We buy for public building services in several regions, through a framework tender, and today they wash facades from lifts and scaffolds. We need a tethered quadcopter washing drone, fed with water and power from the ground.

1. 150 aircraft a year. It is a middle-priced working machine: cost counts, but so does upkeep.
2. It works up to 30 m high and carries 8 kg of hanging hose, water and tether. Without that load it weighs 20 kg at most.
3. It sprays 660 litres an hour at 80 bar. Our pump hoses end in an M22 × 1.5 coupling with a 14 mm nipple. The jet leaves at least 100 mm ahead of the rotors' reach.
4. Our ground stations give 6 kW at 750 V DC, floating, through a two-pole M20 locking plug, and data by single-mode fibre with an FC plug. A tether pull of 1.5 kN must not reach either plug.
5. If the ground supply fails, it has 3 minutes to come down, fully loaded.
6. It comes apart by hand for the van. Each load fits within 1.0 × 0.85 × 0.5 m.
7. A damaged rotor unit is exchanged on site without tools, and can't be fitted where it would turn the wrong way.
8. Spray and rain from any side don't harm it.
9. It stands on ground that slopes 10 degrees, and survives landing at 0.7 m/s.
10. One button on the aircraft stops rotors and water. The way to it between the rotors is at least 500 mm wide.
11. It is flown in sight, and reports its distance from the wall up to 10 m.
12. Bearings, seals, screws and nozzles follow common standards, so that we can tender for spares.

The designer's answer:

**Lifting a hose on 6 kW**

At the brief's limits the aircraft weighs 20 + 8 = 28 kg, or 275 N, so each rotor hovers at 69 N. The supply sets the rotor size. Ideal hover power is T^1.5/√(2ρA). A 716 mm disc (0.403 m²) needs 573 W, so four need 2.3 kW. If 55% of the bus power reaches the air, that is 4.2 kW. Rotors of 508 mm would need 5.9 kW and leave nothing to climb with. I take 716 mm.

I size each rotor for 100 N with a battery helping: 400 N, or 1.45 times the limit weight. On ground power alone I expect about 83 N each, still to be tested. Drag is about 0.038 N m per newton of lift, so 100 N asks 3.8 N m. A direct-drive outrunner rated at 4 N m, with 6 N m peak, gives that without a gearbox. Its shaft runs in two 6901 bearings 19 mm apart.

**A way in to the stop button**

A square layout on the same 1,560 mm diagonal would leave a corridor of 387 mm between the discs, too narrow for the brief. I set the arms at 60, 120, 240 and 300 degrees, which opens the sides to about 630 mm. The button sits in a short stub on the right, and the antenna stands on the left one. The price is that neighbouring discs pass close, only 64 mm apart at the back.

Both left rotors turn anticlockwise and both right ones clockwise. That order ties yaw to roll, so I roll the two far arms 5.6 degrees in opposite senses. Their tilted thrust gives 0.78 × sin 5.6° = 0.076 N m per newton, twice the drag and against it, so each diagonal pair yaws alike. Alternating hands with upright rotors would yaw as well. My order costs a rearward force of 6 to 7 N in the hover, which a little pitch trims out.

**Arms that unplug**

Folding arms would keep their wiring, and a damaged one would then need tools. I use plug-in arms. A plug of 36.95 mm enters a 37 mm sleeve by 60 mm, a pin in a slot keys it, and a hand-turned M45 collar holds it. Power and signal contacts mate inside. A coding peg on one side or the other admits only an arm of the right hand.

The tube is 6061, 40 by 1.5 mm. Carbon would save about 70 g an arm, 0.3 kg in all, which isn't worth its price here. The joint's highest plain stress is in the sleeve behind the plug, where it is 40 by 37 mm: 100 N × 512 mm over 1,683 mm³ is 30 MPa, and about 90 MPa at a pin hole, against a yield of 276. At the pod, the motor plate's tail is two prongs 10 wide and 9 thick, and 4.8 N m over 270 mm³ gives 18 MPa.

Each sleeve is bonded in two milled saddles 40 mm apart, and pinned in one of them. The outer one takes 100 N × 668/40 = 1.7 kN. The saddles stand between two laser-cut 7075 decks, 322 mm across and 60 mm apart, the lower 3 mm thick and the upper 2 mm. This frame carries the flight loads. The shell keeps water out and holds only light fittings such as the antenna, so it can be thermoformed ABS with a 2 mm wall. An injection tool for a body this size wouldn't pay at 150 a year. Pod rings and cups (600 of each) and blades (600 of each hand) do justify moulds, in ASA and glass-filled nylon. The pods take 2.5 degrees of draft.

**Folding blades**

Each blade turns on a 6 mm shoulder screw, held below by a milled hub and above by a bar. Two disc springs clamp the root with 420 N through a 28 mm cheek, which resists 420 × 14 mm = 5.9 N m. At full thrust one blade lifts 50 N about 214 mm outside its pivot, 10.7 N m. The bronze bush carries the rest into the screw. This leaves out the blade's centrifugal pull, which loads the same screw and, as the blade droops below its pivot, adds to the moment. Screw, bush and blade root have to be worked out with it before release, and wear there has to be tested.

**Power inside, water outside**

A potted 6 kW converter turns 750 V into 50 V at up to 120 A. Two printed nylon ducts lead its cooling air from and to slots in the belly, so spray doesn't enter the hull. Copper bars of 14 by 2.5 mm feed four 60 A fuses, through a contactor that the stop button opens. The same button cuts the water valve. Two 6 mm² leads and a signal lead run through each arm to a speed controller under the motor. A 12-cell, 10 Ah battery holds 444 Wh. With 80% of it used at 4.2 kW, that is 5 minutes of hover.

The tether's pull goes into an M10 eye in a post screwed to the lower deck, so its plugs hang slack.

All the water stays under the belly. The hose joins a swivel on a solenoid valve near the middle, 36 mm to one side, where 8 kg tips the aircraft sideways with only 2.8 N m. A fixed lance long enough to clear the blades would make the body over 1.4 m long, against 1.0 m allowed. A telescopic one draws out by 780 mm. An inner hose runs to its tip tube, so the twist locks hold only the jet's push: 0.18 kg/s × 126 m/s = 23 N. The aircraft leans 5 to 6 degrees against that.

**Legs**

Four bent 16 by 1.5 mm tubes spring on landing. The rear pair stands nearer the centre of gravity, so each rear leg takes a third of the mass, about 5.2 kg. With a stiffness near 13 N/mm, 0.7 m/s gives about 240 N at its foot. At a 255 mm reach that is 61 N m over 227 mm³, or 270 MPa. Tubes of 6061 yield at 276 MPa and would have almost no margin, so the legs are of 7075-T6, which springs alike but yields at about 450 MPa. They are bent soft and hardened afterwards.

**Building and opening it**

The belly fittings and ducts go into the lower shell first. The lower deck, with converter, contactor, fuses and sleeves, is lowered in as one frame. Valve and lance hang from below. The upper deck brings the leg sockets, and battery and avionics follow. The upper shell is then bonded on for good, the finished arms plug in, and the propellers go on last.

A latched lid uncovers a 286 mm hatch, through which battery, boards, fuses, contactor and converter come out. Bunged holes in the belly let a screwdriver reach the converter and contactor. Legs, valve and lance come off from outside.

**Against the brief**

- Volume: the processes suit 150 a year. Cost: not costed; parts and labour have to be priced before release. Upkeep: most parts come out as above, but sleeves and arm receptacles are bonded in, and a way to renew a worn one is still to be found.
- Mass: met by estimate. I budgeted 14 kg. The pieces add up to about 15.7 kg before leads and lance hose, which stays under 20.
- 8 kg at 30 m: thrust is sufficient on paper. It leaves 267 g a metre for hose, water and tether together, to be tested with the chosen hose.
- Jet: the 1.4 mm nozzle is rated 660 litres an hour at 80 bar, but valve and inner hose take some pressure ahead of it, so with 80 bar at the coupling it gives less. Pump pressure or nozzle size must make up that loss, and the flow is to be tested. The swivel's M22 × 1.5 thread and 14 mm socket fit the pump hose. The lance's reach is met: drawn out, it ends about 155 mm beyond the blades.
- Supply and plugs: met, by an M20 inlet rated 1,000 V and 15 A, for 8 A, and an FC adapter.
- Tether pull: missed from the side. It bypasses the plugs, and the eye is rated 230 kg along its shank, but DIN 580 allows an M10 eye only 115 kg across it, or 1.1 kN. It must become an M12 eye, which takes 170 kg, on a post 30 mm wide. Its 54 mm ring would touch the valve, so eye, plugs and the deck's openings for them must move back about 5 mm. The lower deck's stress under 1.5 kN must be calculated, and how far it bends is to be tested.
- Descent: 5 minutes by estimate, to be tested.
- Van: met. The body is about 0.86 × 0.74 × 0.38 m and an arm 0.56 m long.
- Exchange of a rotor unit: met, by one collar.
- Spray: seals, bungs and a membrane vent are there. To be tested.
- Slope: met by estimate. The feet reach 164 mm behind a centre of gravity about 260 mm up, so it tips at 32 degrees.
- Landing: shown by estimate only for all four feet touching together. Half a kilogram of leads and lance hose brings a rear leg from 270 to 276 MPa, and 450/276 leaves a margin of 1.6. One or two feet touching first take more, so the legs need a sum for that too. Uneven landings are still to be tested.
- Stop button and the way to it: met, at about 630 mm.
- Wall distance: met in clear air, by a 12 m laser rangefinder; through spray it is to be tested. There is no camera to aim the lance, so the pilot judges the jet by eye.
- Standard spares: met for bearings, O-rings, screws, nozzle and seals. A lid gasket and duct seals cut to my own shapes couldn't be tendered for, so all three are lengths of one stock strip, closed-cell rubber to ASTM D1056, 5 by 2 mm. The ducts' faces are 5 mm wide to suit, and each joint squeezes the strip by a quarter.

Two habits have to be taught. The battery tray bridges the upper deck's opening and carries load, so its four screws must be in for flight. A forgotten screw mustn't bring the aircraft down. That is missed, so the upper deck must be made strong enough to fly without the tray's help; its thickness has still to be worked out, it adds mass, and it lifts the battery's leads, whose room under the lid must be checked. With the lance pushed in, its spare hose hangs within about 10 mm of the ground, ahead of the feet, and touches it when the legs spring on landing. A clip to hold it higher must be added.

The model that follows doesn't have that stronger deck, the M12 eye or the hose clip. I won't release the aircraft for flight until all three are in and the sums named above are done.

design.py (build123d, millimetres) builds the pieces and their assembly, and ends with product, the parts list, where each made piece names the folder of its shop programs. Its other words: bodies: what moves as one, the first standing still; joins: how the copies of a body hold; joints: a tree, each at 0 in the pose drawn; stops: copies that meet at the end of a range; followers: pushed along until they touch; cables: drawn only; order: each copy with the way it comes from, and how far; show: about six seconds of the product at work; yearly: how many are made in a year; spec: the ratings, loads, sizes and flows of such a product; drives: what moves each axis; tools: tool points with their payload; balances: it walks, flies, swims or balances. Part 1 of 4:

FILE: design.py
"""Tethered washing quadcopter: a formed shell on an aluminium frame, four plug-in arms, outrunners in pods, folding propellers."""
import functools
import math

from build123d import *


# ---------------------------------------------------------------- layout
ARMS = (240, 300, 60, 120)  # bearings of the arms: near left, near right, far right, far left
STUBS = (180, 0)
HANDS = (1, -1, -1, 1)  # 1 turns anticlockwise from above: two of each hand, so their torques cancel
CANT = 5.6  # the far arms are rolled so far that their tilted thrust reverses their yaw: each diagonal then yaws alike, 0.038 N m a newton
CANTS = (0, 0, CANT, -CANT)
CLOCKS = {CANT: (1, 1), -CANT: (-1, 1), 0: (1, -1)}  # for each roll, which saddle (1 is the outer) takes the pin, and on which side
PARKED = (-1, 1, -8, -3)  # angle at which each folded propeller is strapped
DIHEDRAL = 4
RISE = math.tan(math.radians(DIHEDRAL))
BELLY_Z = 180  # the tether's plugs and the hose hang free of the ground under it
FRAME_R, FRAME_Z = 132, BELLY_Z + 60  # an arm's axis midway between its saddles
AXIS_Z = FRAME_Z - FRAME_R * RISE  # where the arms' axes meet
MOTOR_S = 782  # along the arm, to the rotor's axis
EDGE = 0.5  # lead-in chamfer
PRESS = 0.02  # by which the hole for an m6 pin is reamed under size

WALL = 2
BELLY_CUT, BOND_GAP = 26, 0.3  # how far up the belly's holes are cut, and the room for sealant round what passes them
FLANK = [(r, BELLY_Z + z) for r, z in ((105, 0), (132, 5.5), (155, 18), (173, 32), (186, 48), (190, 64), (185, 89), (170, 112), (140, 137), (100, 156), (50, 168), (0, 172))]
ROOT_S, BLEND = 140, 16  # the cones start inside the hull, and blend into it
SOCKET = (41, 343, 23.5)  # root radius, length along the arm, mouth radius
STUB = (39.5, 228, 29)
SEAM_Z, LID_GAP, LID_R = BELLY_Z + 112, 1.5, 169.75
LEDGE_Z = SEAM_Z - LID_GAP
LIP_R, LIP_Z, LIP_LEAN, HATCH_R = 152, SEAM_Z + 4, 3, 143
STRIP_W, STRIP_T = 5, 2  # stock sealing strip for the lid and both ducts; each joint squeezes it by a quarter
GASKET_R = 169  # the strip's outer edge, under the lid's rim
FACET_R, FACET_TILT = 166, 52  # flats for the latch and the hinge
RIB = [(27, 112), (29, 60), (44, 17), (87, -35), (120, -110)]  # half plan of the lid's raised rib
RIB_SHIFT, RIB_Z = (0, 4, 1.6), SEAM_Z + 50
BOSS = [(18, -55), (24, -117)]  # half plan of the boss on the lid's near slope
BOSS_SHIFT, BOSS_Z = (0, -8, 0.3), SEAM_Z + 45
VENT_PITCH, VENTS, VENT_W = 8, 5, 5  # slots in the belly, under each duct only
CAP_L, CAP_POCKET_D, CAP_FLOOR = 18, 44, 3  # stub caps

# ---------------------------------------------------------------- latch and hinge, along the flats from the seam
LATCH_AT, LATCH_TAPS, LATCH_REACH = -12, (-8, -17), 17  # toggle latch 50 x 18 with a wire bail
LATCH_T, LATCH_PIVOT_Z, LEVER_R, LEVER_W, LEVER_L = 1, 6.2, 4.8, 12, 31
BAIL_X, BAIL_Z, BAIL_D, BAIL_W = -5, 4.6, 2, 18  # the bail pulls 1.6 below the lever's pivot, past dead centre
CATCH_HOLES = [(7, -5), (7, 5)]
HINGE_AT, HINGE_W, HINGE_T, HINGE_GAP, HINGE_HOLE = -1, 40, 1.2, 8, (11.3, 12)  # butt hinge 40 x 40
KNUCKLE_D, KNUCKLE_Z, HINGE_PIN_D = 3.8, 5, 1.8  # raised, so that the open lid lies on the far sockets and can't prise the hinge
PAINT = 0.1  # the coat and sealant that latch and hinge sit on

# ---------------------------------------------------------------- frame
SADDLE_W, SADDLE_H, SADDLE_T, SADDLE_SPAN, SADDLE_SCREW_Y, SADDLE_TAP = 52, 60, 8, 40, 21, 12
SADDLE_BORE = 40.1
DECK_R, LOWER_T, UPPER_T = 161, 3, 2
DECK_Z, TRAY_Z = FRAME_Z - SADDLE_H / 2, FRAME_Z + SADDLE_H / 2  # top of the lower deck, underside of the upper
SHELF_Z = TRAY_Z + UPPER_T
SPACER_D, SPACER_L = 10, 35  # they pass through the belly, so that no screw clamps the plastic
FOOT_Z = DECK_Z - LOWER_T - SPACER_L
LOWER_WINDOWS = [  # x, y, width, length; solid round the anchor
    (-116, 1.5, 54, 107), (62, 0, 46, 68), (-56, 4, 44, 56), (0, 98, 52, 42), (0, -92, 56, 32), (0, -135, 44, 28),
]
UPPER_WINDOWS = [(22.5, 0, 247, 116), (0, 0, 104, 136), (0, 117, 36, 62), (0, -112, 60, 76)]  # converter, contactor and fuses come out through the first, the inlets' nuts through the last
WINDOW_R, DRIVER_D = 6, 9  # corners, access holes
CLINCH = {4: (5.4, 7.9), 5: (6.4, 8.7)}  # hole and body of the clinch nuts
TRAY, TRAY_EAR_D, TRAY_WINDOWS = (190, 134), 14, (47, 38, 92)  # battery tray; pitch, width and length of its windows
TRAY_EAR, TRAY_SHELF = (96, 65), (136, 48)  # reach and width of the shelf for the backup module
TRAY_SCREWS = [(x * TRAY_EAR[0], y * TRAY_EAR[1]) for x in (-1, 1) for y in (-1, 1)]
LEAD_HOLES, LEAD_HOLE_D = [(x, y) for x in (-57, 57) for y in (-76, 76)], 12
LINK_HOLE = (-138, 0)  # for the antenna's lead

# ---------------------------------------------------------------- arm joint, with z from the sleeve's mouth
JOINT_S = 352
SLEEVE_L, SLEEVE_D, SLEEVE_BORE, SEAT_D, SEAT_L = 247, 40, 36, 37, 82
THREAD_D, THREAD_PITCH, THREAD_L = 45, 1.5, 7  # M45 x 1.5
NOSE_D, NOSE_L, PLUG_BORE, FLANGE_D, FLANGE_T, SPIGOT_D, SPIGOT_L = 36.95, 60, 32, 43, 2.5, 36.8, 45
ORING_Z, ORING_GROOVE_D, ORING_GROOVE_W = -53, 34.6, 2  # for an O-ring 34 x 1.5
PIN_D, TUBE_PIN_AT = 4, 25
KEY_Z, KEY_SLOT_W, KEY_SLOT_L, KEY_FLARE = -14, 4.1, 16.5, (1, 2)  # the key guides for 12, the coding peg for 10.5, the contacts for 8.5
SEAL_CLEAR_D, SEAL_RAMP_L, SEAL_RELIEF_Z = 38, 1.5, (-KEY_SLOT_L - 1, KEY_Z)  # the seat is relieved round the slot's end, so that the O-ring passes it untouched
INSERT_L, INSERT_RIM, RECEPTACLE_L, CONTACT_PITCH = 16, (35, 1.5), 20, 4.7
CODING_AT, CODING_D, CODING_L = (9, 5), 5, 11  # a peg on one side or the other, so that an arm fits only a socket of its own hand
CONNECTOR_PIN_AT = 3.5  # from the back of each half of the connector, which a pin clocks to the key

# ---------------------------------------------------------------- arm
TUBE_D, TUBE_BORE = 40, 37
TUBE_S, TUBE_END = JOINT_S + FLANGE_T, 710
TUBE_LEAD_L, TUBE_LEAD_ANGLE, TUBE_LEAD_R = 1, 20, 1  # rounded lead-in for the collar's O-ring, to ISO 3601-2, alike at both ends
TUBE_DRAIN_D, TUBE_DRAIN_AT = 5, SPIGOT_L + 5  # underneath, just past the plug: water from the pod leaves before the connector; alike at both ends
COLLAR_D, COLLAR_L, COLLAR_LIP, COLLAR_BORE, FLUTES, FLUTE_D, FLUTE_DEPTH = 50, 14, 3, 40.4, 24, 4, 0.6
LOCK_Z, LOCK_GROOVE_D, LOCK_GROOVE_W = COLLAR_L - COLLAR_LIP / 2, 41.6, 1.3  # an O-ring 40 x 1 drags on the tube, so the collar can't shake loose
COLLAR_S = TUBE_S + COLLAR_LIP - COLLAR_L
HEAD_L, HEAD_BORE, END_SPIGOT_L, STEP_X = 24, 18, 40, -68.5  # end plug

# ---------------------------------------------------------------- pod, with z from its seam and x outward from the rotor's axis
POD_R, POD_TOP, POD_BOTTOM, POD_DRAFT, POD_CORNER, POD_MOUTH_R = 55, 33, -29, 2.5, 5, 46
POD_DROP = 3.5  # of the seam below the tube's axis
REVEAL_W, REVEAL_DEPTH = 1.2, 0.8  # the dark groove along the seam
NECK = [(-115, 22.2, 22.2), (-90, 23.5, 22.4), (-65, 29, 22.7), (-35, 41, 23)]  # x, half width, half height
NECK_BLEND = WALL / 2  # where the neck meets the drum; a wall more inside
POST_ANGLES = (0, 115, -115)
RING_BOSS_R, RING_BOSS_Z, RING_BOSS_D, RING_PILOT = 49, 16, 5.6, 2.4
CUP_POST_R = 38
CUP_VENT_R, CUP_VENT = 39.5, (15, 4.5)  # air for the motor comes in by these slots, and water drains
CUP_VENT_ANGLES = [angle for angle in range(-174, 180, 12) if all(abs(angle - post) > 15 for post in POST_ANGLES)]
GRILLE, GRILLE_PITCH, GRILLE_SLOTS = (46, 3.5), 7, 5  # bares the speed controller's fins
PLATE_Z, PLATE_T, PLATE_R, PLATE_REACH, SPOKE_W, TAIL_W, PLATE_FILLET = -4, 6, 29, 52, 9, 36, 4.5  # motor plate
PILOT_D, PILOT_H, PILOT_BORE, WIRE_SLOT_W, WIRE_SLOT_X = 23.9, 2.9, 20, 16, -50
TAIL_T, TAIL_X, PLATE_DRAIN_D = 9, -34, 5  # the tail is thicker where the rotor's moment is greatest
TAIL_SCREWS = [(x, y) for x in (-63.5, -53) for y in (-13.5, 13.5)]
ESC, ESC_EAR_T, ESC_SCREW_R, ESC_GAP, ESC_SOCKET = (60, 36, 15), 3.5, 28, 1.5, (4, 18, 8)  # it stands off the warm plate

# ---------------------------------------------------------------- motor 8118, 36 slots and 42 poles, in the pod's heights
STATOR_D, STATOR_BORE, STATOR_Z, STACK, SLOTS, POLES = 81, 54, 6, 18, 36, 42
YOKE_R, TOOTH_W, COIL_R, COIL_W, END_TURN = 30.5, 2.4, (31.5, 39.8), 4.4, 3
AIR_GAP, CAN_BORE, CAN_D, CAN_Z = 0.3, 85.6, 89, 4
CARRIER_D, CARRIER_TOP, BASE_PCD, BASE_ANGLES, BASE_TAP = 57, 25.5, 42, (45, 135, 225, 315), 9
CARRIER_WINDOW = (20, 8.5, 28)  # radius, width, angle between the ends' centres
SHAFT_D, BEARING_D, BEARING_W, BEARING_Z = 12, 24, 6, (-1, 18)  # 6901
RING_D, RETAINER_T, SHAFT_TAP = 15.5, 2, 11
CAP_Z, CAP_STEP_Z, CAP_RIM_Z, SEAT_Z, PROP_SEAT_D, CAP_CONE_D = 28.5, 31.5, 33, 36, 36, 60
SHAFT_HEAD_D, SHAFT_HEAD_H = 16, 3
CAP_VENTS, VENT_R, SPOKE_T, VENT_CORNER = 6, (31, 41), 2.5, 2.2
PROP_PCD, PROP_ANGLES = 26, (60, 120, 240, 300)

# ---------------------------------------------------------------- propeller, 28 x 12 inch
PIVOT, TOE = 36, 4.7  # pivot from the rotor's axis; toe-in of a folded blade
LOBE_Z, LOBE_TOP, LOBE_D, BAR_W, BAR_L, BAR_Z, BAR_T = 43, 50, 28, 16, 88, 62, 4
BLOCK, BAR_SCREW_X, BAR_TAP, PANEL, HUB_FILLET = (34, 14), 9, 9, (54, 10.5, 0.6), 4.5
ROOT_D, ROOT_T, WASHER_T = 34, 8, 0.5
ROOT_Z = LOBE_TOP + WASHER_T + ROOT_T / 2
CHEEK_Z, CHEEK_T, CHEEK_RECESS = LOBE_TOP + 2 * WASHER_T + ROOT_T, 2.8, (16.2, 1.2)
SPRING, SPRING_Z = (16, 8.2, 0.6), CHEEK_Z + CHEEK_T - CHEEK_RECESS[1]  # two disc springs clamp the root with 420 N, so the cheek holds 5.9 N m of flapping
SPRING_H = (BAR_Z - SPRING_Z) / 2
BUSH_D, BUSH_SEAT_D, PIVOT_D, SHOULDER_L = 10, 9.92, 6, 20  # ISO 7379 shoulder screw
STOP_R, STOP_D, STOP_L, GROOVE_W, GROOVE_DEPTH = 10.5, 4, 10, 4.6, 3  # the pin is pressed down to the anvil, flush under the hub
CAMBER, NOSE_LAND, TAIL_LAND = 0.025, 1, 0.8
BLADE = [  # station, leading edge, trailing edge, pitch angle, thickness, droop
    (0, 12, -10, 0, 6.4, 0),
    (23, 18, -22, 6, 6.6, 0),
    (46, 19.5, -37, 14.5, 6.1, -0.3),
    (69, 20, -48, 18, 5.3, -0.8),
    (92, 20, -52, 18.3, 4.7, -1.5),
    (115, 19.5, -50.5, 17, 4.3, -2.3),
    (138, 18.7, -47, 15.4, 4, -3.2),
    (161, 17.8, -42.5, 14, 3.7, -4.2),
    (184, 16.8, -38, 12.7, 3.4, -5.3),
    (207, 15.8, -34, 11.6, 3.1, -6.5),
    (230, 14.9, -30.5, 10.7, 2.8, -7.7),
    (253, 14.1, -27.5, 10, 2.5, -9),
    (276, 13.4, -25, 9.4, 2.2, -10.3),
    (299, 12.8, -22.8, 8.9, 1.9, -11.6),
    (322, 12.3, -21, 8.5, 1.7, -13),
]
STRAP_X, STRAP_W, STRAP_T, STRAP_ROWS, STRAP_OFF = -195, 22, 1.6, (8, 9), 216  # a strap slides off the blades, as far as the collar

# ---------------------------------------------------------------- power
CONVERTER, CONVERTER_FOOT, CONVERTER_SCREWS = (180, 110, 55), 3, [(x, y) for x in (-60, 60) for y in (-42, 42)]
BUS_Z, BAR_COPPER_T, FUSE_TAB_T, LUG_REACH, LUG_H = DECK_Z + 15, 2.5, 1, 10, 12
LUG_SIZES = {25: (9.5, 2.5), 6: (6, 2.5), 1: (3.6, 1)}  # barrel and palm for each lead's mm2
BUS_BASE_T, BUS_INSERT, BUS_BORE_DEPTH, LOCK_WASHER = 12, (7, 8), 9.5, (9.2, 5.1, 1.2)  # the copper is clamped on flanged brass inserts, in blind holes
OUTPUTS = [(98, -42), (98, 50)]  # the converter's plus and minus
CONTACTOR_AT, CONTACTOR, CONTACTOR_POLES = (121, -72), (36, 28, 40), [(114, -50), (133, -50)]
CONTACTOR_SCREWS = [(110, -72), (132, -66)]
FUSE_X, FUSE_PITCH, FUSE_Y = 128, 30, (-27, -9, 9, 27)  # MIDI fuses, M5 at 30 centres
FUSE_IN, FUSE_OUT = ([(FUSE_X + end * FUSE_PITCH / 2, y) for y in FUSE_Y] for end in (1, -1))
RETURNS = [(112, 55), (126, 55), (140, 55), (112, 70), (126, 70)]
BUS_BASE = [(105, -37), (151, -37), (151, 55), (133, 78), (105, 78)]
BUS_BASE_SCREWS = [(FUSE_X, -27), (FUSE_X, 27)]
BUSBAR_W = 14
INPUT_AT, FAN_Y, FAN_D = (-40, 37), (-7, 33), 38  # on the converter's inlet end
FAN_Z, DUCT_WALL, DUCT_CORNER, DUCT_LAND = CONVERTER_FOOT + CONVERTER[2] / 2, 1.5, 4.5, STRIP_W
DUCT_AT, DUCT, DUCT_FACE_H = (-113.25, 13), (43.5, 81), 49  # inlet duct
OUTLET_AT, OUTLET = (62, 0), (44, 66)  # outlet duct
SEAL_GAP = 0.75 * STRIP_T  # between each duct and the converter
FEED_FUSE_AT, FEED_FUSE, FEED_FUSE_EAR = (122, -76), (12, 22, 12), (-11, 4)
EAR_T, EAR_W = 2, 10  # of the units on the upper deck
PLUG, PLUG_DEPTH, PLUG_LEAD_AT = (26, 30, 14), 8, 14  # the battery's angled plug lifts out of the pack's top, across its leads
BACKUP_X, BACKUP, BACKUP_SCREWS, BACKUP_LEAD_X = 122, (34, 80, 16), [(0, -16), (0, 16)], 111
BATTERY, PAD_T, BELT_X, BELT_W, BELT_T = (175, 130, 50), 2, 32, 20, 1.4

# ---------------------------------------------------------------- avionics
FC_Y, FC, FC_SOCKET, FC_TRAY, DAMPER = 103, (64, 40, 18), 2, (84, 62, 2), 10
DAMPERS, FC_SCREWS = [(x, y) for x in (-27, 27) for y in (-25, 25)], [(-24, 0), (24, 0)]
BOARD_Y, BOARD, BOARD_HOLES, STANDOFF_L = -103, (96, 60, 1.6), [(x, y) for x in (-43, 43) for y in (-25, 25)], 10
BOARD_Z = SHELF_Z + STANDOFF_L
BOARD_PORTS = {"bus": (42, -9), "stop": (42, 10), "coil": (26, 24), "valve": (9, 24), "controller": (-14, 24), "radio": (-42, 9), "fibre": (-42, -8)}
LINK, RADIO_AT, MODEM_AT, LINK_SCREW_Y = (28, 52, 16), (-118, 41), (-118, -41), 31
MAST_D, MAST_BORE, MAST_S, MAST_R, MAST_BEND_R, MAST_TOP = 8, 5, 213, 248, 20, BELLY_Z + 174
ANTENNA_D, ANTENNA_Z, ANTENNA_DOME = 104, MAST_TOP + 7, 17
SWITCH_D = 16

# ---------------------------------------------------------------- under the belly
LEG_AT, LEG_BEARINGS = (107, 98), (-15, 66)  # of the near and the far right leg; the left ones mirror them
LEG_D, LEG_BORE, LEG_BEND_R, LEG_REACH, KNEE_Z, FOOT_D = 16, 13, 48, 255, BELLY_Z - 54, 28
LEG_SOCKET_D, LEG_SOCKET_Z, LEG_SEAT, LEG_FLANGE, LEG_SCREW_R, LEG_BOLT_AT = 20, BELLY_Z - 14, (16.2, 58), (36, 5), 14, 8
ANCHOR_AT, ANCHOR_D, ANCHOR_FLANGE, ANCHOR_PILOT, ANCHOR_PCD, ANCHOR_TAP = (0, -55), 25, (44, 6), (12, 2.5), 35, 20  # the eye clears the valve at whatever angle it comes tight
EYE_THREAD = (10, 17)  # DIN 580 M10
INLET_AT, INLET_D, FIBRE_AT, FIBRE_D, FIBRE_PLUG_L = (-13, -90), 20, (18, -90), 8, 38
GLAND_AT, BREATHER_AT, GLAND_D, BUNG_L = (-38, -15), (-38, 64), 12, 10
RANGER_AT, RANGER, RANGER_SCREW_X = (38, 64), (30, 18, 16), 10
PIPE_D, PIPE_PITCH, PIPE_L = 13.16, 1.337, 11  # G1/4
CLAMP_Y, CLAMP, CLAMP_SCREW_X, CLAMP_SLIT = (66, 130), (44, 12, 30), 16, 3
VALVE, VALVE_Y, VALVE_LIFT, VALVE_PORT_Y, VALVE_BOLT = (32, 36, CLAMP[2]), 37, 2.5, -23, (11, -6)
VALVE_Z, LANCE_DROP = FOOT_Z - VALVE[2] / 2, 30  # the lance hangs lower than the valve, so that its hose runs freely into its butt
LANCE_Z, LANCE_TUBES, LANCE_L, LANCE_LOCK_L, LANCE_TRAVEL = VALVE_Z - LANCE_DROP, (22, 18, 14, 10), 315, 14, 260  # drawn out, it ends 155 beyond the blades
NOZZLE_AT, LANCE_HEAD_L, LANCE_GUIDE = LANCE_L + 2 * LANCE_LOCK_L + 4, 26, (12, 12)  # bore and length of the hose's guide in the butt
HOSE_D, HOSE_BEND_R, HOSE_END_L = 9.5, 40, 32  # the lance's inner hose, DN5
SWIVEL_D, SWIVEL_L, SWIVEL_AT, SWIVEL_STEM_D, SWIVEL_BORE = 22, 24, 20, 12, 6  # it stands off the valve far enough for the hose's nut to swing past
COUPLING_D, COUPLING_PITCH, COUPLING_THREAD, COUPLING_SOCKET = 22, 1.5, (12, 26), (14, 10)  # pressure washer coupling M22 x 1.5, for the 14 mm nipple

CLEAR = {3: 3.4, 4: 4.5, 5: 5.5}  # clearance holes
BASE = (Align.CENTER, Align.CENTER, Align.MIN)
TOP = (Align.CENTER, Align.CENTER, Align.MAX)
ALONG_X, ALONG_Y, FLIP = Rot(0, 90, 0), Rot(-90, 0, 0), Rot(180, 0, 0)  # turn a piece's z along x, along y, or down
FOUR, ENDS = range(4), (1, -1)


# ================================================================ places
def socket_frame(bearing):
    """x runs out along a socket from the middle of the aircraft."""
    return Rot(0, 0, bearing) * Pos(0, 0, AXIS_Z) * Rot(0, -DIHEDRAL, 0)


def arm_frame(k):
    return socket_frame(ARMS[k]) * Rot(CANTS[k], 0, 0)


def on_arm(k, s):
    """For a turned piece: z out along the arm, x down."""
    return arm_frame(k) * Pos(s, 0, 0) * ALONG_X


def saddle_frame(k, end):
    """The inner saddle is the outer one turned over."""
    return Rot(0, 0, ARMS[k]) * Pos(FRAME_R, 0, FRAME_Z) * Rot(0, 0 if end > 0 else 180, 0) * Pos(SADDLE_SPAN / 2, 0, 0)


POD_ON_ARM = Pos(MOTOR_S, 0, 0) * Rot(0, DIHEDRAL, 0) * Pos(0, 0, -POD_DROP)
POD_ON_END_PLUG = Pos(-TUBE_END, 0, 0) * POD_ON_ARM


def pod_frame(k):
    return arm_frame(k) * POD_ON_ARM


def rotor_frame(k):
    """x runs along the hub bar."""
    return pod_frame(k) * Rot(0, 0, 90 + PARKED[k])


def pivot_frame(k, end):
    return rotor_frame(k) * Rot(0, 0, 0 if end > 0 else 180) * Pos(PIVOT, 0, 0)


def blade_frame(k, end):
    return pivot_frame(k, end) * Rot(0, 0, end * (90 + TOE)) * Pos(0, 0, ROOT_Z)


def facet_frame(bearing):
    """On a flat at the lid's seam: z out of the shell, x up the slope."""
    return Rot(0, 0, bearing) * Pos(FACET_R, 0, SEAM_Z) * Rot(0, FACET_TILT, 0) * Rot(0, 0, 180)


def cap_frame(bearing):
    return socket_frame(bearing) * Pos(STUB[1], 0, 0) * ALONG_X


def tube_z(x):
    """Height of the tube's axis in the pod."""
    return POD_DROP + x * RISE


def polar(radius, angles):
    return [(radius * math.cos(math.radians(a)), radius * math.sin(math.radians(a))) for a in angles]


def round_about(radius, angles):
    return Locations(*[Rot(0, 0, angle) * Pos(radius, 0, 0) for angle in angles])


LATCH_FACET, HINGE_FACET = facet_frame(270), facet_frame(90)
LATCH_PLACE, HINGE_PLACE = LATCH_FACET * Pos(LATCH_AT, 0, PAINT), HINGE_FACET * Pos(HINGE_AT, 0, PAINT)
CATCH_PLACE = LATCH_PLACE * Pos(LATCH_REACH, 0, 0)
LATCH_SCREWS = [LATCH_PLACE * Pos(x, 0, 0) for x in LATCH_TAPS] + [CATCH_PLACE * Pos(x, y, 0) for x, y in CATCH_HOLES]  # two in the shell, two in the lid
HINGE_SCREWS = [HINGE_PLACE * Pos(x * HINGE_HOLE[0], y * HINGE_HOLE[1], 0) for x in (-1, 1) for y in (-1, 1)]
SADDLE_SCREWS = [tuple((saddle_frame(k, end) * Pos(0, y, 0)).position)[:2] for k in FOUR for end in ENDS for y in (-SADDLE_SCREW_Y, SADDLE_SCREW_Y)]
LEG_PLACES = [Pos(side * LEG_AT[0], end * LEG_AT[1]) * Rot(0, 0, 90 - side * (90 - bearing)) for end, bearing in zip((-1, 1), LEG_BEARINGS) for side in ENDS]  # x runs out to the foot
LEG_SPOTS = [tuple(place.position)[:2] for place in LEG_PLACES]
LEG_SCREWS = [tuple((place * Pos(0, side * LEG_SCREW_R)).position)[:2] for place in LEG_PLACES for side in ENDS]
ANCHOR_TAPS = polar(ANCHOR_PCD / 2, range(45, 360, 90))
ANCHOR_SCREWS = [(ANCHOR_AT[0] + x, ANCHOR_AT[1] + y) for x, y in ANCHOR_TAPS]
VALVE_HANGERS = [(side * VALVE_BOLT[0], VALVE_Y + VALVE_BOLT[1]) for side in ENDS]
CLAMP_HANGERS = [(side * CLAMP_SCREW_X, y) for y in CLAMP_Y for side in ENDS]
HANGERS = VALVE_HANGERS + CLAMP_HANGERS
RANGER_SCREWS = [(RANGER_AT[0] + x, RANGER_AT[1]) for x in (-RANGER_SCREW_X, RANGER_SCREW_X)]
LINK_SCREWS = [(x, y + end * LINK_SCREW_Y) for x, y in (RADIO_AT, MODEM_AT) for end in ENDS]
SHELF_SCREWS = LINK_SCREWS + [tuple(at + reach for at, reach in zip(FEED_FUSE_AT, FEED_FUSE_EAR))] + TRAY_SCREWS
DAMPER_SPOTS = [(x, FC_Y + y) for x, y in DAMPERS]
STANDOFF_SPOTS = [(x, BOARD_Y + y) for x, y in BOARD_HOLES]
VENT_BANKS = [(at, size[1] - 2 * DUCT_LAND) for at, size in ((DUCT_AT, DUCT), (OUTLET_AT, OUTLET))]  # middle, and length of the slots
DRIVER_HOLES = CONVERTER_SCREWS + CONTACTOR_SCREWS
ESC_SCREWS = polar(ESC_SCREW_R, POST_ANGLES[1:])
BELLY_HOLES = [
    (HANGERS, SPACER_D + BOND_GAP), (DRIVER_HOLES, DRIVER_D), (RANGER_SCREWS, CLEAR[3]), ([RANGER_AT], 5), (LEG_SPOTS, LEG_SOCKET_D + BOND_GAP),
    ([ANCHOR_AT], ANCHOR_D + BOND_GAP), ([INLET_AT], INLET_D + 0.4), ([FIBRE_AT], FIBRE_D + 0.4), ([GLAND_AT, BREATHER_AT], GLAND_D + 0.4),
]


# ================================================================ shell and lid
BETWEEN_SOCKETS = Plane.XZ.rotated((0, 0, 30))


@functools.cache
def dome(inset):
    """The round body, or the room inside it."""
    flank = Edge.make_spline([Vector(r, 0, z) for r, z in FLANK], tangents=[Vector(1, 0, 0), Vector(-1, 0, 0)], scale=False)
    points = [flank.position_at(k / 24) + flank.tangent_at(k / 24).cross(Vector(0, 1, 0)) * inset for k in range(25)]
    points = [(round(p.X, 6), p.Z) for p in points]
    with BuildPart() as part:
        with BuildSketch(BETWEEN_SOCKETS):
            with BuildLine():
                Spline(points, tangents=[(1, 0), (-1, 0)], tangent_scalars=(1, 1))
                Polyline(points[-1], (0, points[0][1]), points[0])
            make_face()
        revolve(axis=Axis.Z)
    return part.part


@functools.cache
def hull(inset):
    """The dome with its two flats."""
    with BuildPart() as part:
        add(dome(inset))
        with Locations(*[facet * Pos(0, 0, -inset) for facet in (LATCH_FACET, HINGE_FACET)]):
            Box(120, 120, 20, align=BASE, mode=Mode.SUBTRACT)
    return part.part


def cone_radius(cone, s):
    root, length, mouth = cone
    return root + (mouth - root) * (s - ROOT_S) / (length - ROOT_S)


@functools.cache
def skin(inset, past=0):
    """The hull with four sockets and two stubs, which run on by past."""
    with BuildPart() as part:
        add(hull(inset))
        for bearing in ARMS + STUBS:
            cone = STUB if bearing in STUBS else SOCKET
            end = cone[1] + past
            with Locations(socket_frame(bearing) * Pos(ROOT_S, 0, 0) * ALONG_X * Rot(0, 0, 180)):
                Cone(cone[0] - inset, cone_radius(cone, end) - inset, end - ROOT_S, align=BASE)
        cones = [face for face in part.faces() if face.geom_type == GeomType.CONE]
        fillet([edge for face in cones for edge in face.edges() if edge.geom_type == GeomType.BSPLINE], BLEND + inset)
    return part.part


@functools.cache
def under_seam(lift=0):
    """All that lies below the joint of the shell's halves, a cone through the sockets' axes."""
    with BuildPart() as part:
        with BuildSketch(BETWEEN_SOCKETS):
            Polygon((0, 0), (420, 0), (420, AXIS_Z + lift + 420 * RISE), (60, AXIS_Z + lift + 60 * RISE), (0, AXIS_Z + lift + 60 * RISE), align=None)
        revolve(axis=Axis.Z)
    return part.part


def over_ledge(inset):
    """All that lies above the raised lip, the gasket's ledge and its bevel."""
    with BuildPart() as part:
        with BuildSketch(BETWEEN_SOCKETS) as profile:
            foot, crest = (LIP_R - 0.75 * inset, LEDGE_Z - inset), (LIP_R - LIP_LEAN - 0.75 * inset, LIP_Z - inset)
            Polygon((0, crest[1]), crest, foot, (LID_R - inset / 4, foot[1]), (LID_R + 14, foot[1] - 7), (200, SEAM_Z + 80), (0, SEAM_Z + 80), align=None)
            fillet(profile.vertices().sort_by_distance((*crest, 0))[0], 4.5 - inset)
            fillet(profile.vertices().sort_by_distance((*foot, 0))[0], 1 + inset)
        revolve(axis=Axis.Z)
    return part.part


def make_upper_shell():
    with BuildPart() as shell:
        add(skin(0) - under_seam() - over_ledge(0))
        add(skin(WALL, 1) - under_seam(-1) - over_ledge(WALL), mode=Mode.SUBTRACT)
        with Locations((0, 0, SEAM_Z)):
            Cylinder(HATCH_R, 20, mode=Mode.SUBTRACT)
        with Locations(*LATCH_SCREWS[:2], *HINGE_SCREWS[:2]):
            Cylinder(CLEAR[3] / 2, 3 * WALL, mode=Mode.SUBTRACT)
    return shell.part


def make_lower_shell():
    with BuildPart() as shell:
        add(skin(0) & under_seam())
        add(skin(WALL, 1) & under_seam(1), mode=Mode.SUBTRACT)
        with BuildSketch(Plane.XY.offset(BELLY_Z - 1)):
            for spots, diameter in BELLY_HOLES:
                with Locations(*spots):
                    Circle(diameter / 2)
            for middle, length in VENT_BANKS:
                with Locations(middle), GridLocations(VENT_PITCH, 0, VENTS, 1):
                    SlotOverall(length, VENT_W, rotation=90)
        extrude(amount=BELLY_CUT, mode=Mode.SUBTRACT)
    return shell.part


def relief(half_plan, shift, level, spread, inset):
    """A raised field on the lid: the dome shifted, within an outline whose sides spread downward."""
    with BuildPart() as part:
        for z, grow, corner in ((level + 13, -13 * spread, 5), (level - 36, 36 * spread, 16)):
            grow -= inset * math.hypot(1, spread)
            side = [(x + grow, y + grow * ((k == 0) - (k == len(half_plan) - 1))) for k, (x, y) in enumerate(half_plan)]
            with BuildSketch(Plane.XY.offset(z)) as plan:
                with BuildLine():
                    for hand in (1, -1):
                        (Spline if len(side) > 2 else Polyline)([(hand * x, y) for x, y in side])
                    for x, y in (side[0], side[-1]):
                        Line((x, y), (-x, y))
                make_face()
                fillet(plan.vertices(), corner - inset)
        loft(ruled=True)
        add(Pos(shift) * dome(inset), mode=Mode.INTERSECT)
    return part.part


@functools.cache
def canopy(inset):
    with BuildPart() as part:
        add(hull(inset))
        add(relief(RIB, RIB_SHIFT, RIB_Z, 0.8, inset))
        add(relief(BOSS, BOSS_SHIFT, BOSS_Z, 0.7, inset))
    return part.part


def make_lid():
    with BuildPart() as lid:
        add(canopy(0))
        split(bisect_by=Plane.XY.offset(SEAM_Z))
        add(canopy(WALL), mode=Mode.SUBTRACT)
        Cylinder(LID_R, 2 * SEAM_Z, align=BASE, mode=Mode.INTERSECT)  # blunts the rim
        with Locations(*LATCH_SCREWS[2:], *HINGE_SCREWS[2:]):
            Cylinder(CLEAR[3] / 2, 3 * WALL, mode=Mode.SUBTRACT)
    return lid.part


def gasket_outline(inset):
    with BuildSketch() as outline:
        Circle(GASKET_R - inset)
        Rectangle(2 * GASKET_R + 2, 2 * (FACET_R - inset) - 1, mode=Mode.INTERSECT)
    return outline.sketch


def make_lid_gasket():
    """A length of strip, laid round under the lid's rim with its ends butted."""
    with BuildPart() as gasket:
        with BuildSketch():
            add(gasket_outline(0))
            add(gasket_outline(STRIP_W), mode=Mode.SUBTRACT)
        extrude(amount=STRIP_T)
    return gasket.part


# ================================================================ pod
@functools.cache
def pod(side, inset, past=0):
    """The drum and its neck, or the room inside them, drafted for the half above (1) or below (-1) the seam."""
    lean = side * math.tan(math.radians(POD_DRAFT))
    radius, top, bottom = POD_R - inset, POD_TOP - inset, POD_BOTTOM + inset
    with BuildPart() as part:
        with BuildSketch(Plane.XZ) as profile:
            Polygon((0, bottom), (radius - bottom * lean, bottom), (radius - top * lean, top), (0, top), align=None)
            fillet([v for v in profile.vertices() if v.X > 1 and side * v.Y > 0], POD_CORNER - inset)
        revolve(axis=Axis.Z)
        for k, (x, half_width, half_height) in enumerate(NECK):
            x -= past * (k == 0)
            with BuildSketch(Plane((x, 0, tube_z(x)), x_dir=(0, 1, 0), z_dir=(1, 0, 0))):
                Ellipse(half_width - inset, half_height - inset)
        loft()
        fillet(part.faces().filter_by(GeomType.CONE).edges().filter_by(GeomType.BSPLINE), NECK_BLEND + inset)
    return part.part


@functools.cache
def under_pod_seam(reach=150, lift=0):
    """All that lies below the pod's seam: level round the drum, along the tube's axis in the neck."""
    knee = -POD_DROP / RISE
    with BuildPart() as part:
        with BuildSketch(Plane.XZ):
            Polygon((-reach, -reach), (reach, -reach), (reach, lift), (knee, lift), (-reach, tube_z(-reach) + lift), align=None)
        extrude(amount=reach, both=True)
    return part.part


@functools.cache
def ring_room():
    """What the pod ring leaves free: its room and the motor's opening, less three screw bosses."""
    with BuildPart() as room:
        add(pod(1, WALL, 1))
        with BuildSketch(Plane.XY.offset(RING_BOSS_Z)), round_about(RING_BOSS_R + 4, POST_ANGLES):
            SlotCenterToCenter(8, RING_BOSS_D)
        extrude(amount=POD_TOP - RING_BOSS_Z, taper=-0.6, mode=Mode.SUBTRACT)
        with Locations((0, 0, RING_BOSS_Z)), round_about(RING_BOSS_R, POST_ANGLES):
            Cone(RING_PILOT / 2, RING_PILOT / 2 - 0.15, POD_TOP - WALL - RING_BOSS_Z, align=BASE)
        with Locations((0, 0, POD_TOP - WALL - 1)):
            Cone(POD_MOUTH_R - 0.1, POD_MOUTH_R - 0.2, WALL + 2, align=BASE)
    return room.part


def make_pod_ring():
    with BuildPart() as ring:
        add(pod(1, 0) - under_pod_seam())
        add(ring_room(), mode=Mode.SUBTRACT)
    return ring.part


@functools.cache
def cup_room():
    """The room in the pod cup, less three hollow posts."""
    height = PLATE_Z - PLATE_T - POD_BOTTOM
    with BuildPart() as room:
        add(pod(-1, WALL, 1))
        with Locations((0, 0, POD_BOTTOM)), round_about(CUP_POST_R, POST_ANGLES):
            Cone(5.4, 4.8, height, align=BASE, mode=Mode.SUBTRACT)
        fillet(room.faces().filter_by(Plane.XY).sort_by(Axis.Z)[0].inner_wires().edges(), WALL / 3)
    return room.part


@functools.cache
def cup_openings():
    """The screws' wells and the vents in the cup's floor."""
    height = PLATE_Z - PLATE_T - POD_BOTTOM
    with BuildPart() as openings:
        with Locations((0, 0, POD_BOTTOM - 1)):
            with round_about(CUP_POST_R, POST_ANGLES):
                Cone(3.7, 3.2, height + 1 - WALL, align=BASE)
                Cylinder(CLEAR[3] / 2, height + 1, align=BASE)
        with BuildSketch(Plane.XY.offset(POD_BOTTOM - 1)):
            with round_about(CUP_VENT_R, CUP_VENT_ANGLES):
                SlotOverall(*CUP_VENT)
            with GridLocations(0, GRILLE_PITCH, 1, GRILLE_SLOTS):
                SlotOverall(*GRILLE)
        extrude(amount=WALL + 1)
    return openings.part


@functools.cache
def cup_lip():
    """The cup's rim, which steps back to leave the groove."""
    return (Pos(0, 0, -REVEAL_W) * pod(1, REVEAL_DEPTH) & under_pod_seam()) - under_pod_seam(lift=-REVEAL_W)


def make_pod_cup():
    with BuildPart() as cup:
        add(pod(-1, 0) & under_pod_seam(lift=-REVEAL_W))
        add(cup_lip())
        add(cup_room(), mode=Mode.SUBTRACT)
        add(cup_openings(), mode=Mode.SUBTRACT)
    return cup.part


# ================================================================ propeller
def camber_point(row, u, hand, side=0):
    """A point at the fraction u of the chord: on the mean line, or on the upper (1) or lower (-1) face."""
    s, lead, trail, pitch, thickness, droop = row
    y = lead + (trail - lead) * u
    inside = min(max(u, 0), 1)
    land = NOSE_LAND + (TAIL_LAND - NOSE_LAND) * inside
    swell = 2.6 * math.sqrt(inside) * (1 - inside)
    arch = 4 * CAMBER * (lead - trail) * u * (1 - u) * min(pitch / 8, 1)
    return Vector(s, hand * y, droop + y * math.tan(math.radians(pitch)) + arch + side * (land + (thickness - land) * swell) / 2)


def aerofoil(row, hand):
    chord = (0, 0.03, 0.1, 0.22, 0.4, 0.6, 0.8, 1)
    upper, lower = ([camber_point(row, u, hand, side) for u in chord] for side in (1, -1))
    faces = [Edge.make_spline(points, parameters=[math.sqrt(u) for u in chord]) for points in (upper, lower)]
    return Face(Wire([faces[0], Edge.make_line(upper[-1], lower[-1]), faces[1], Edge.make_line(lower[0], upper[0])]))


@functools.cache
def blade_blank(hand):
    with BuildPart() as part:
        loft([aerofoil(row, hand) for row in BLADE])
        with Locations(Location(), FLIP), Locations((0, 0, ROOT_T / 2)):  # the thick neck runs out on to the eye's faces, clear of the washers
            Cone(LOBE_D / 2 + 0.5, LOBE_D / 2 + 9.5, 3, align=BASE, mode=Mode.SUBTRACT)
        with BuildSketch(Plane.XZ):  # the root eye, drafted to both faces
            Polygon((0, -ROOT_T / 2), (ROOT_D / 2 - 0.2, -ROOT_T / 2), (ROOT_D / 2, 0), (ROOT_D / 2 - 0.2, ROOT_T / 2), (0, ROOT_T / 2), align=None)
        revolve(axis=Axis.Z)
    return part.part


def root_groove(side):
    """Under the eye, the arc in which the stop pin runs; on top, an arc that cores out the rest"""
    half = 90 + TOE - math.degrees((GROOVE_W - STOP_D) / 2 / STOP_R) if side < 0 else 62
    with BuildPart() as groove:
        with BuildSketch(Plane.XY.offset(side * ROOT_T / 2)):
            with BuildLine():
                arc = CenterArc((0, 0), STOP_R, (180 if side < 0 else 0) - half, 2 * half)
            SlotArc(arc, GROOVE_W + 0.1)
        extrude(amount=GROOVE_DEPTH, dir=(0, 0, -side), taper=1)
    return groove.part


def blade(hand):
    """Sorted by weight into pairs, and balanced on the hub."""
    with BuildPart() as part:
        add(blade_blank(hand))
        Cylinder(BUSH_SEAT_D / 2, ROOT_T, mode=Mode.SUBTRACT)
        with Locations((0, 0, ROOT_T / 2)):
            Cone(BUSH_SEAT_D / 2, BUSH_SEAT_D / 2 + EDGE, EDGE, align=TOP, mode=Mode.SUBTRACT)
        add([root_groove(-1), root_groove(1)], mode=Mode.SUBTRACT)
    return part.part


def make_blade_ccw():
    return blade(1)


def make_blade_cw():
    return blade(-1)


def hub_outline():
    with BuildSketch() as outline:
        Rectangle(2 * PIVOT, BAR_W)
        with Locations((-PIVOT, 0), (PIVOT, 0)):
            Circle(LOBE_D / 2)
        fillet([v for v in outline.vertices() if abs(abs(v.Y) - BAR_W / 2) < 0.01], HUB_FILLET)
    return outline.sketch


def make_hub():
    with BuildPart() as hub:
        with Locations((0, 0, SEAT_Z)):
            Cylinder(PROP_SEAT_D / 2, LOBE_Z - SEAT_Z, align=BASE)
        extrude(Pos(0, 0, LOBE_Z) * hub_outline(), amount=LOBE_TOP - LOBE_Z)
        with BuildSketch(Plane.XY.offset(LOBE_TOP)):
            RectangleRounded(*BLOCK, 3)
        extrude(amount=BAR_Z - LOBE_TOP)
        with Locations((0, 0, SEAT_Z)):  # pilots on the shaft's head
            Cylinder((SHAFT_HEAD_D + 0.1) / 2, SHAFT_HEAD_H + 0.5, align=BASE, mode=Mode.SUBTRACT)
        with Locations((0, 0, LOBE_Z)), round_about(PROP_PCD / 2, PROP_ANGLES):
            Hole(CLEAR[3] / 2)
        with Locations((0, 0, LOBE_TOP)), round_about(PIVOT, (0, 180)):
            CounterBoreHole(5.2 / 2, PIVOT_D / 2, LOBE_TOP - (BAR_Z + BAR_T - SHOULDER_L))
            with Locations((-STOP_R, 0)):
                Hole((STOP_D - PRESS) / 2)
        with Locations((-BAR_SCREW_X, 0, BAR_Z), (BAR_SCREW_X, 0, BAR_Z)):
            tapped(3, BAR_TAP)
    return hub.part


def make_hub_bar():
    with BuildPart() as bar:
        with BuildSketch():
            SlotOverall(BAR_L, BAR_W)
        extrude(amount=BAR_T)
        chamfer(bar.faces().sort_by(Axis.Z)[-1].edges(), 0.3)
        with BuildSketch(Plane.XY.offset(BAR_T)):
            SlotOverall(*PANEL[:2])
        extrude(amount=-PANEL[2], mode=Mode.SUBTRACT)
        with Locations((-PIVOT, 0), (0, 0), (PIVOT, 0)):
            Hole(PIVOT_D / 2)
        with Locations((-BAR_SCREW_X, 0), (BAR_SCREW_X, 0)):
            Hole(CLEAR[3] / 2)
    return bar.part


CHEEK_OUTSIDE = [(LOBE_D, 0), (LOBE_D, CHEEK_T - 1), (LOBE_D - 2, CHEEK_T)]
CHEEK_INSIDE = [(6.1, 0), (6.1, CHEEK_T - CHEEK_RECESS[1]), (CHEEK_RECESS[0], CHEEK_T - CHEEK_RECESS[1]), (CHEEK_RECESS[0], CHEEK_T)]


def make_root_cheek():
    return turned(CHEEK_OUTSIDE, CHEEK_INSIDE)


def make_friction_washer():
    with BuildPart() as washer:
        with BuildSketch():
            Circle(LOBE_D / 2)
            Circle((PIVOT_D + 0.4) / 2, mode=Mode.SUBTRACT)
            with Locations((-STOP_R, 0)):
                Circle((STOP_D + 0.4) / 2, mode=Mode.SUBTRACT)
        extrude(amount=WASHER_T)
    return washer.part


# ================================================================ turned pieces: outlines are (diameter, z), with z rising
def turned(outside, inside=()):
    inside = inside or [(0, outside[0][1]), (0, outside[-1][1])]
    with BuildPart() as part:
        with BuildSketch(Plane.XZ):
            Polygon(*[(diameter / 2, z) for diameter, z in [*outside, *inside[::-1]]], align=None)
        revolve(axis=Axis.Z)
    return part.part


def band(diameter, low, high, edge=EDGE):
    """A cylinder with both ends chamfered; a negative edge makes a bore."""
    return [(diameter - 2 * edge, low), (diameter, low + abs(edge)), (diameter, high - abs(edge)), (diameter - 2 * edge, high)]


PITCHES = {3: 0.5, 4: 0.7, 5: 0.8, 10: 1.5}


def tap_drill_depth(size, depth):
    return depth + 3 * PITCHES[size]


def tapped(size, depth):
    """Cuts a blind tapped hole at the current locations, with its drill's run-on and point."""
    core, drilled = size - PITCHES[size], tap_drill_depth(size, depth)
    Cylinder(size / 2, depth, align=TOP, mode=Mode.SUBTRACT)
    Cylinder(core / 2, drilled, align=TOP, mode=Mode.SUBTRACT)
    with Locations(Pos(0, 0, -drilled) * FLIP):
        Cone(core / 2, 0, 0.3 * core, align=BASE, mode=Mode.SUBTRACT)


def radial(z, angle):
    """On a turned piece's axis at z, pointing outward at that angle from x."""
    return Rot(0, 0, angle) * Pos(0, 0, z) * ALONG_X


def bond_d(cone, s):
    """Diameter of a seat that is bonded into a socket or stub at s."""
    return round(2 * (cone_radius(cone, s) - WALL - 0.1), 2)


# ================================================================ arm joint and arm
SLEEVE_OUTSIDE = [
    *band(SLEEVE_D, -SLEEVE_L, 0)[:2], (SLEEVE_D, -26), (bond_d(SOCKET, JOINT_S - 21), -23), (bond_d(SOCKET, JOINT_S - 21), -21),
    (bond_d(SOCKET, SOCKET[1]), SOCKET[1] - JOINT_S), (THREAD_D, -THREAD_L), (THREAD_D, -1), (THREAD_D - 2, 0),
]
SLEEVE_INSIDE = [*band(SLEEVE_BORE, -SLEEVE_L, 0, -EDGE)[:2], (SLEEVE_BORE, -SEAT_L), (SEAT_D, -SEAT_L), (SEAT_D, -SEAL_RAMP_L), (SEAL_CLEAR_D, 0)]
SEAL_RELIEF = [(SEAT_D, SEAL_RELIEF_Z[0] - SEAL_RAMP_L), *[(SEAL_CLEAR_D, z) for z in SEAL_RELIEF_Z], (SEAT_D, SEAL_RELIEF_Z[1] + SEAL_RAMP_L)]
CLOCK_HOLES = [((FRAME_R + end * SADDLE_SPAN / 2) / math.cos(math.radians(DIHEDRAL)) - JOINT_S, side * 90 - cant) for cant, (end, side) in CLOCKS.items()]  # one for each roll
RECEPTACLE_HOLE = (CONNECTOR_PIN_AT - SEAT_L, 180)


def make_sleeve():
    with BuildPart() as sleeve:
        add(turned(SLEEVE_OUTSIDE, SLEEVE_INSIDE[:-2] + SEAL_RELIEF + SLEEVE_INSIDE[-2:]))
        with BuildSketch(Plane.YZ):
            SlotOverall(2 * KEY_SLOT_L, KEY_SLOT_W, rotation=90)
            side, (flare, depth) = KEY_SLOT_W / 2, KEY_FLARE
            Polygon((-side - flare, 0), (-side, -depth), (side, -depth), (side + flare, 0), align=None)
        extrude(amount=-THREAD_D, mode=Mode.SUBTRACT)
        with Locations(radial(*RECEPTACLE_HOLE)):
            Cylinder((PIN_D - PRESS) / 2, SLEEVE_D, align=BASE, mode=Mode.SUBTRACT)
        with Locations(*[radial(z, angle) for z, angle in CLOCK_HOLES]):
            Cylinder(PIN_D / 2, SLEEVE_D, align=BASE, mode=Mode.SUBTRACT)
    return sleeve.part


NOSE = [(NOSE_D - 1.4, -NOSE_L), (NOSE_D, 2 - NOSE_L), (NOSE_D, 0), (FLANGE_D, 0)]

ORING_GROOVE = [(NOSE_D, ORING_Z - ORING_GROOVE_W / 2), (ORING_GROOVE_D, ORING_Z - ORING_GROOVE_W / 2), (ORING_GROOVE_D, ORING_Z + ORING_GROOVE_W / 2), (NOSE_D, ORING_Z + ORING_GROOVE_W / 2)]
SPIGOT = [(FLANGE_D, FLANGE_T), (SPIGOT_D, FLANGE_T), *band(SPIGOT_D, 0, FLANGE_T + SPIGOT_L)[2:]]
PLUG_INSIDE = band(PLUG_BORE, -NOSE_L, FLANGE_T + SPIGOT_L, -EDGE)
PLUG_HOLES = [(KEY_Z, 180), (INSERT_L - CONNECTOR_PIN_AT - NOSE_L, 180), (FLANGE_T + TUBE_PIN_AT, 0)]


def make_arm_plug():
    with BuildPart() as plug:
        add(turned(NOSE[:2] + ORING_GROOVE + NOSE[2:] + SPIGOT, PLUG_INSIDE))
        with Locations(*[radial(z, angle) for z, angle in PLUG_HOLES]):
            Cylinder((PIN_D - PRESS) / 2, NOSE_D, align=BASE, mode=Mode.SUBTRACT)
    return plug.part


COLLAR_THREAD_L, COLLAR_RELIEF_D = 8, THREAD_D + 0.4
COLLAR_OUTSIDE = band(COLLAR_D, 0, COLLAR_L, 0.8)
COLLAR_INSIDE = [
    (THREAD_D + 0.6, 0), (THREAD_D, 0.3), (THREAD_D, COLLAR_THREAD_L), (COLLAR_RELIEF_D, COLLAR_THREAD_L),
    (COLLAR_RELIEF_D, COLLAR_L - COLLAR_LIP), (COLLAR_BORE, COLLAR_L - COLLAR_LIP), (COLLAR_BORE, COLLAR_L),
]
FLUTE_R = (COLLAR_D + FLUTE_D) / 2 - FLUTE_DEPTH


def make_collar():
    with BuildPart() as collar:
        add(turned(COLLAR_OUTSIDE, COLLAR_INSIDE))
        with Locations((0, 0, LOCK_Z)):
            Cylinder(LOCK_GROOVE_D / 2, LOCK_GROOVE_W, mode=Mode.SUBTRACT)
        with PolarLocations(FLUTE_R, FLUTES):
            Cylinder(FLUTE_D / 2, COLLAR_L, align=BASE, mode=Mode.SUBTRACT)
    return collar.part


TUBE_L = TUBE_END - TUBE_S
TUBE_HOLES = [(TUBE_PIN_AT, 0), (TUBE_L - TUBE_PIN_AT, 0)]
TUBE_DRAINS = [(TUBE_DRAIN_AT, 0), (TUBE_L - TUBE_DRAIN_AT, 0)]
TUBE_TIP_D = TUBE_D - 2 * TUBE_LEAD_L * math.tan(math.radians(TUBE_LEAD_ANGLE))
TUBE_WALL = [(TUBE_BORE, 0), (TUBE_TIP_D, 0), (TUBE_D, TUBE_LEAD_L), (TUBE_D, TUBE_L - TUBE_LEAD_L), (TUBE_TIP_D, TUBE_L), (TUBE_BORE, TUBE_L)]


def make_arm_tube():
    with BuildPart() as tube:
        with BuildSketch(Plane.XZ) as wall:
            Polygon(*[(diameter / 2, z) for diameter, z in TUBE_WALL], align=None)
            fillet(wall.vertices().group_by(Axis.X)[-1], TUBE_LEAD_R)
        revolve(axis=Axis.Z)
        with Locations(*[radial(z, angle) for z, angle in TUBE_HOLES]):
            Cylinder(PIN_D / 2, TUBE_D, align=BASE, mode=Mode.SUBTRACT)
        with Locations(*[radial(z, angle) for z, angle in TUBE_DRAINS]):
            Cylinder(TUBE_DRAIN_D / 2, TUBE_D, align=BASE, mode=Mode.SUBTRACT)
    return tube.part


END_PLUG_OUTSIDE = [*band(SPIGOT_D, -END_SPIGOT_L, 0)[:2], (SPIGOT_D, 0), (TUBE_D, 0), *band(TUBE_D, 0, HEAD_L)[2:]]
END_PLUG_INSIDE = [*band(PLUG_BORE, -END_SPIGOT_L, 0, -EDGE)[:2], (PLUG_BORE, -8), (HEAD_BORE, -3), *band(HEAD_BORE, 0, HEAD_L, -EDGE)[2:]]
TAIL_TAP = 8


def make_end_plug():
    """Lies along x. Its flat is milled at the dihedral, so that the motor stands upright."""
    with BuildPart() as plug:
        add(ALONG_X * turned(END_PLUG_OUTSIDE, END_PLUG_INSIDE))
        with Locations(POD_ON_END_PLUG * Pos(STEP_X, 0, PLATE_Z)):
            Box(HEAD_L + 6, TUBE_D + 2, TUBE_D, align=(Align.MIN, Align.CENTER, Align.MAX), mode=Mode.SUBTRACT)
        with Locations(*[POD_ON_END_PLUG * Pos(x, y, PLATE_Z) * FLIP for x, y in TAIL_SCREWS]):
            tapped(4, TAIL_TAP)
        with Locations(ALONG_X * radial(-TUBE_PIN_AT, 0)):
            Cylinder((PIN_D - PRESS) / 2, TUBE_D, align=BASE, mode=Mode.SUBTRACT)
    return plug.part


def plate_outline():
    with BuildSketch() as outline:
        with round_about(PLATE_REACH / 2 + 1, POST_ANGLES):
            Rectangle(PLATE_REACH + 2, SPOKE_W)
        Circle(PLATE_REACH, mode=Mode.INTERSECT)
        Circle(PLATE_R)
        Rectangle(-STEP_X - 0.3, TAIL_W, align=(Align.MAX, Align.CENTER))
        fillet([v for v in outline.vertices() if abs(math.hypot(v.X, v.Y) - PLATE_R) < 0.01 and abs(v.Y) > 1], PLATE_FILLET)
        with Locations((WIRE_SLOT_X - 15, 0)):
            SlotCenterToCenter(30, WIRE_SLOT_W, mode=Mode.SUBTRACT)
    return outline.sketch


PLATE_HOLES = [(TAIL_SCREWS, CLEAR[4]), (polar(RING_BOSS_R, POST_ANGLES), 3.2), ([(-CARRIER_WINDOW[0], 0)], PLATE_DRAIN_D)]
PLATE_WINDOWS = (0, 90, 270)  # under the carrier's windows; toward the tail there is only a drain
PLATE_TAPS = polar(CUP_POST_R, POST_ANGLES) + ESC_SCREWS
SINK_D = 9.2  # for ISO 10642 M4


def make_motor_plate():
    """The top face is z = 0. The pilot ring centres the motor and shuts its bearings in."""
    with BuildPart() as plate:
        extrude(plate_outline(), amount=-TAIL_T)
        with BuildSketch(Plane.XZ) as relief:
            with Locations((TAIL_X, -PLATE_T)):
                Rectangle(2 * PLATE_REACH, TAIL_T, align=(Align.MIN, Align.MAX))
            fillet(relief.vertices().sort_by_distance((TAIL_X, -PLATE_T, 0))[0], TAIL_T - PLATE_T)
        extrude(amount=PLATE_REACH, both=True, mode=Mode.SUBTRACT)
        Cylinder(PILOT_D / 2, PILOT_H, align=BASE)
        Hole(PILOT_BORE / 2)
        for angle in PLATE_WINDOWS:
            extrude(Rot(0, 0, angle) * carrier_window(), amount=TAIL_T, both=True, mode=Mode.SUBTRACT)
        for spots, diameter in PLATE_HOLES + [(PLATE_TAPS, 3)]:
            with Locations(*spots):
                Hole(diameter / 2)
        with Locations(Pos(0, 0, -PLATE_T) * FLIP), round_about(BASE_PCD / 2, BASE_ANGLES):
            CounterSinkHole(CLEAR[4] / 2, SINK_D / 2, counter_sink_angle=90)
    return plate.part


# ================================================================ motor
BEARING_SEAT_D, BEARING_TOP = BEARING_D - 0.01, BEARING_Z[1] + BEARING_W
CARRIER_OUTSIDE = [*band(CARRIER_D, PLATE_Z, 0)[:2], (CARRIER_D, STATOR_Z), (STATOR_BORE - 0.06, STATOR_Z), *band(STATOR_BORE - 0.06, 0, CARRIER_TOP)[2:]]
CARRIER_INSIDE = [*band(BEARING_SEAT_D, PLATE_Z, 0, -EDGE)[:2], (BEARING_SEAT_D, BEARING_TOP), (PILOT_BORE, BEARING_TOP), (PILOT_BORE, CARRIER_TOP)]


def carrier_window():
    radius, width, angle = CARRIER_WINDOW
    with BuildSketch() as window:
        with BuildLine():
            arc = CenterArc((0, 0), radius, -angle / 2, angle)
        SlotArc(arc, width)
    return window.sketch


def make_stator_carrier():
    with BuildPart() as carrier:
        add(turned(CARRIER_OUTSIDE, CARRIER_INSIDE))
        for angle in range(0, 360, 90):
            extrude(Rot(0, 0, angle) * carrier_window(), amount=CARRIER_TOP, both=True, mode=Mode.SUBTRACT)
        with Locations(Pos(0, 0, PLATE_Z) * FLIP), round_about(BASE_PCD / 2, BASE_ANGLES):
            tapped(4, BASE_TAP)
    return carrier.part


ROTOR_CAP_OUTSIDE = [
    *band(CAN_BORE - 0.04, CAP_Z, 0, 0.3)[:2], (CAN_BORE - 0.04, CAP_STEP_Z), (CAN_D, CAP_STEP_Z), *band(CAN_D, 0, CAP_RIM_Z)[2:], (CAP_CONE_D, CAP_RIM_Z), (PROP_SEAT_D + 1, SEAT_Z),
]
ROTOR_CAP_INSIDE = [(SHAFT_D - 0.02, CAP_Z), *band(SHAFT_D - 0.02, 0, SEAT_Z, -EDGE)[2:]]


def cap_vent():
    with BuildSketch() as vent:
        Circle(VENT_R[1])
        Circle(VENT_R[0], mode=Mode.SUBTRACT)
        for side in ENDS:
            with Locations(Rot(0, 0, side * 180 / CAP_VENTS) * Pos(0, side * (CAN_D - SPOKE_T) / 2)):
                Rectangle(2 * CAN_D, CAN_D, mode=Mode.SUBTRACT)
        fillet(vent.vertices().filter_by(lambda v: abs(v.Y) > 1), VENT_CORNER)
    return vent.sketch


def make_rotor_cap():
    with BuildPart() as cap:
        add(turned(ROTOR_CAP_OUTSIDE, ROTOR_CAP_INSIDE))
        for n in range(CAP_VENTS):
            extrude(Rot(0, 0, n * 360 / CAP_VENTS) * cap_vent(), amount=SEAT_Z, mode=Mode.SUBTRACT)
        with round_about(PROP_PCD / 2, PROP_ANGLES):
            Hole(3 / 2)
    return cap.part


CAN_OUTSIDE = [(CAN_D, CAN_Z), (CAN_D, CAP_STEP_Z)]
CAN_INSIDE = [(CAN_BORE, CAN_Z), *band(CAN_BORE, 0, CAP_STEP_Z, -0.3)[2:]]


def make_rotor_can():
    return turned(CAN_OUTSIDE, CAN_INSIDE)


SHAFT_END = BEARING_Z[0] + 0.3  # short of the bearing's face, so that the retainer clamps the stack
SHAFT_OUTSIDE = [*band(SHAFT_D, SHAFT_END, 0)[:2], (SHAFT_D, SEAT_Z), (SHAFT_HEAD_D, SEAT_Z), *band(SHAFT_HEAD_D, 0, SEAT_Z + SHAFT_HEAD_H)[2:]]


def make_motor_shaft():
    with BuildPart() as shaft:
        add(turned(SHAFT_OUTSIDE))
        with Locations(Pos(0, 0, SHAFT_END) * FLIP):
            tapped(5, SHAFT_TAP)
    return shaft.part
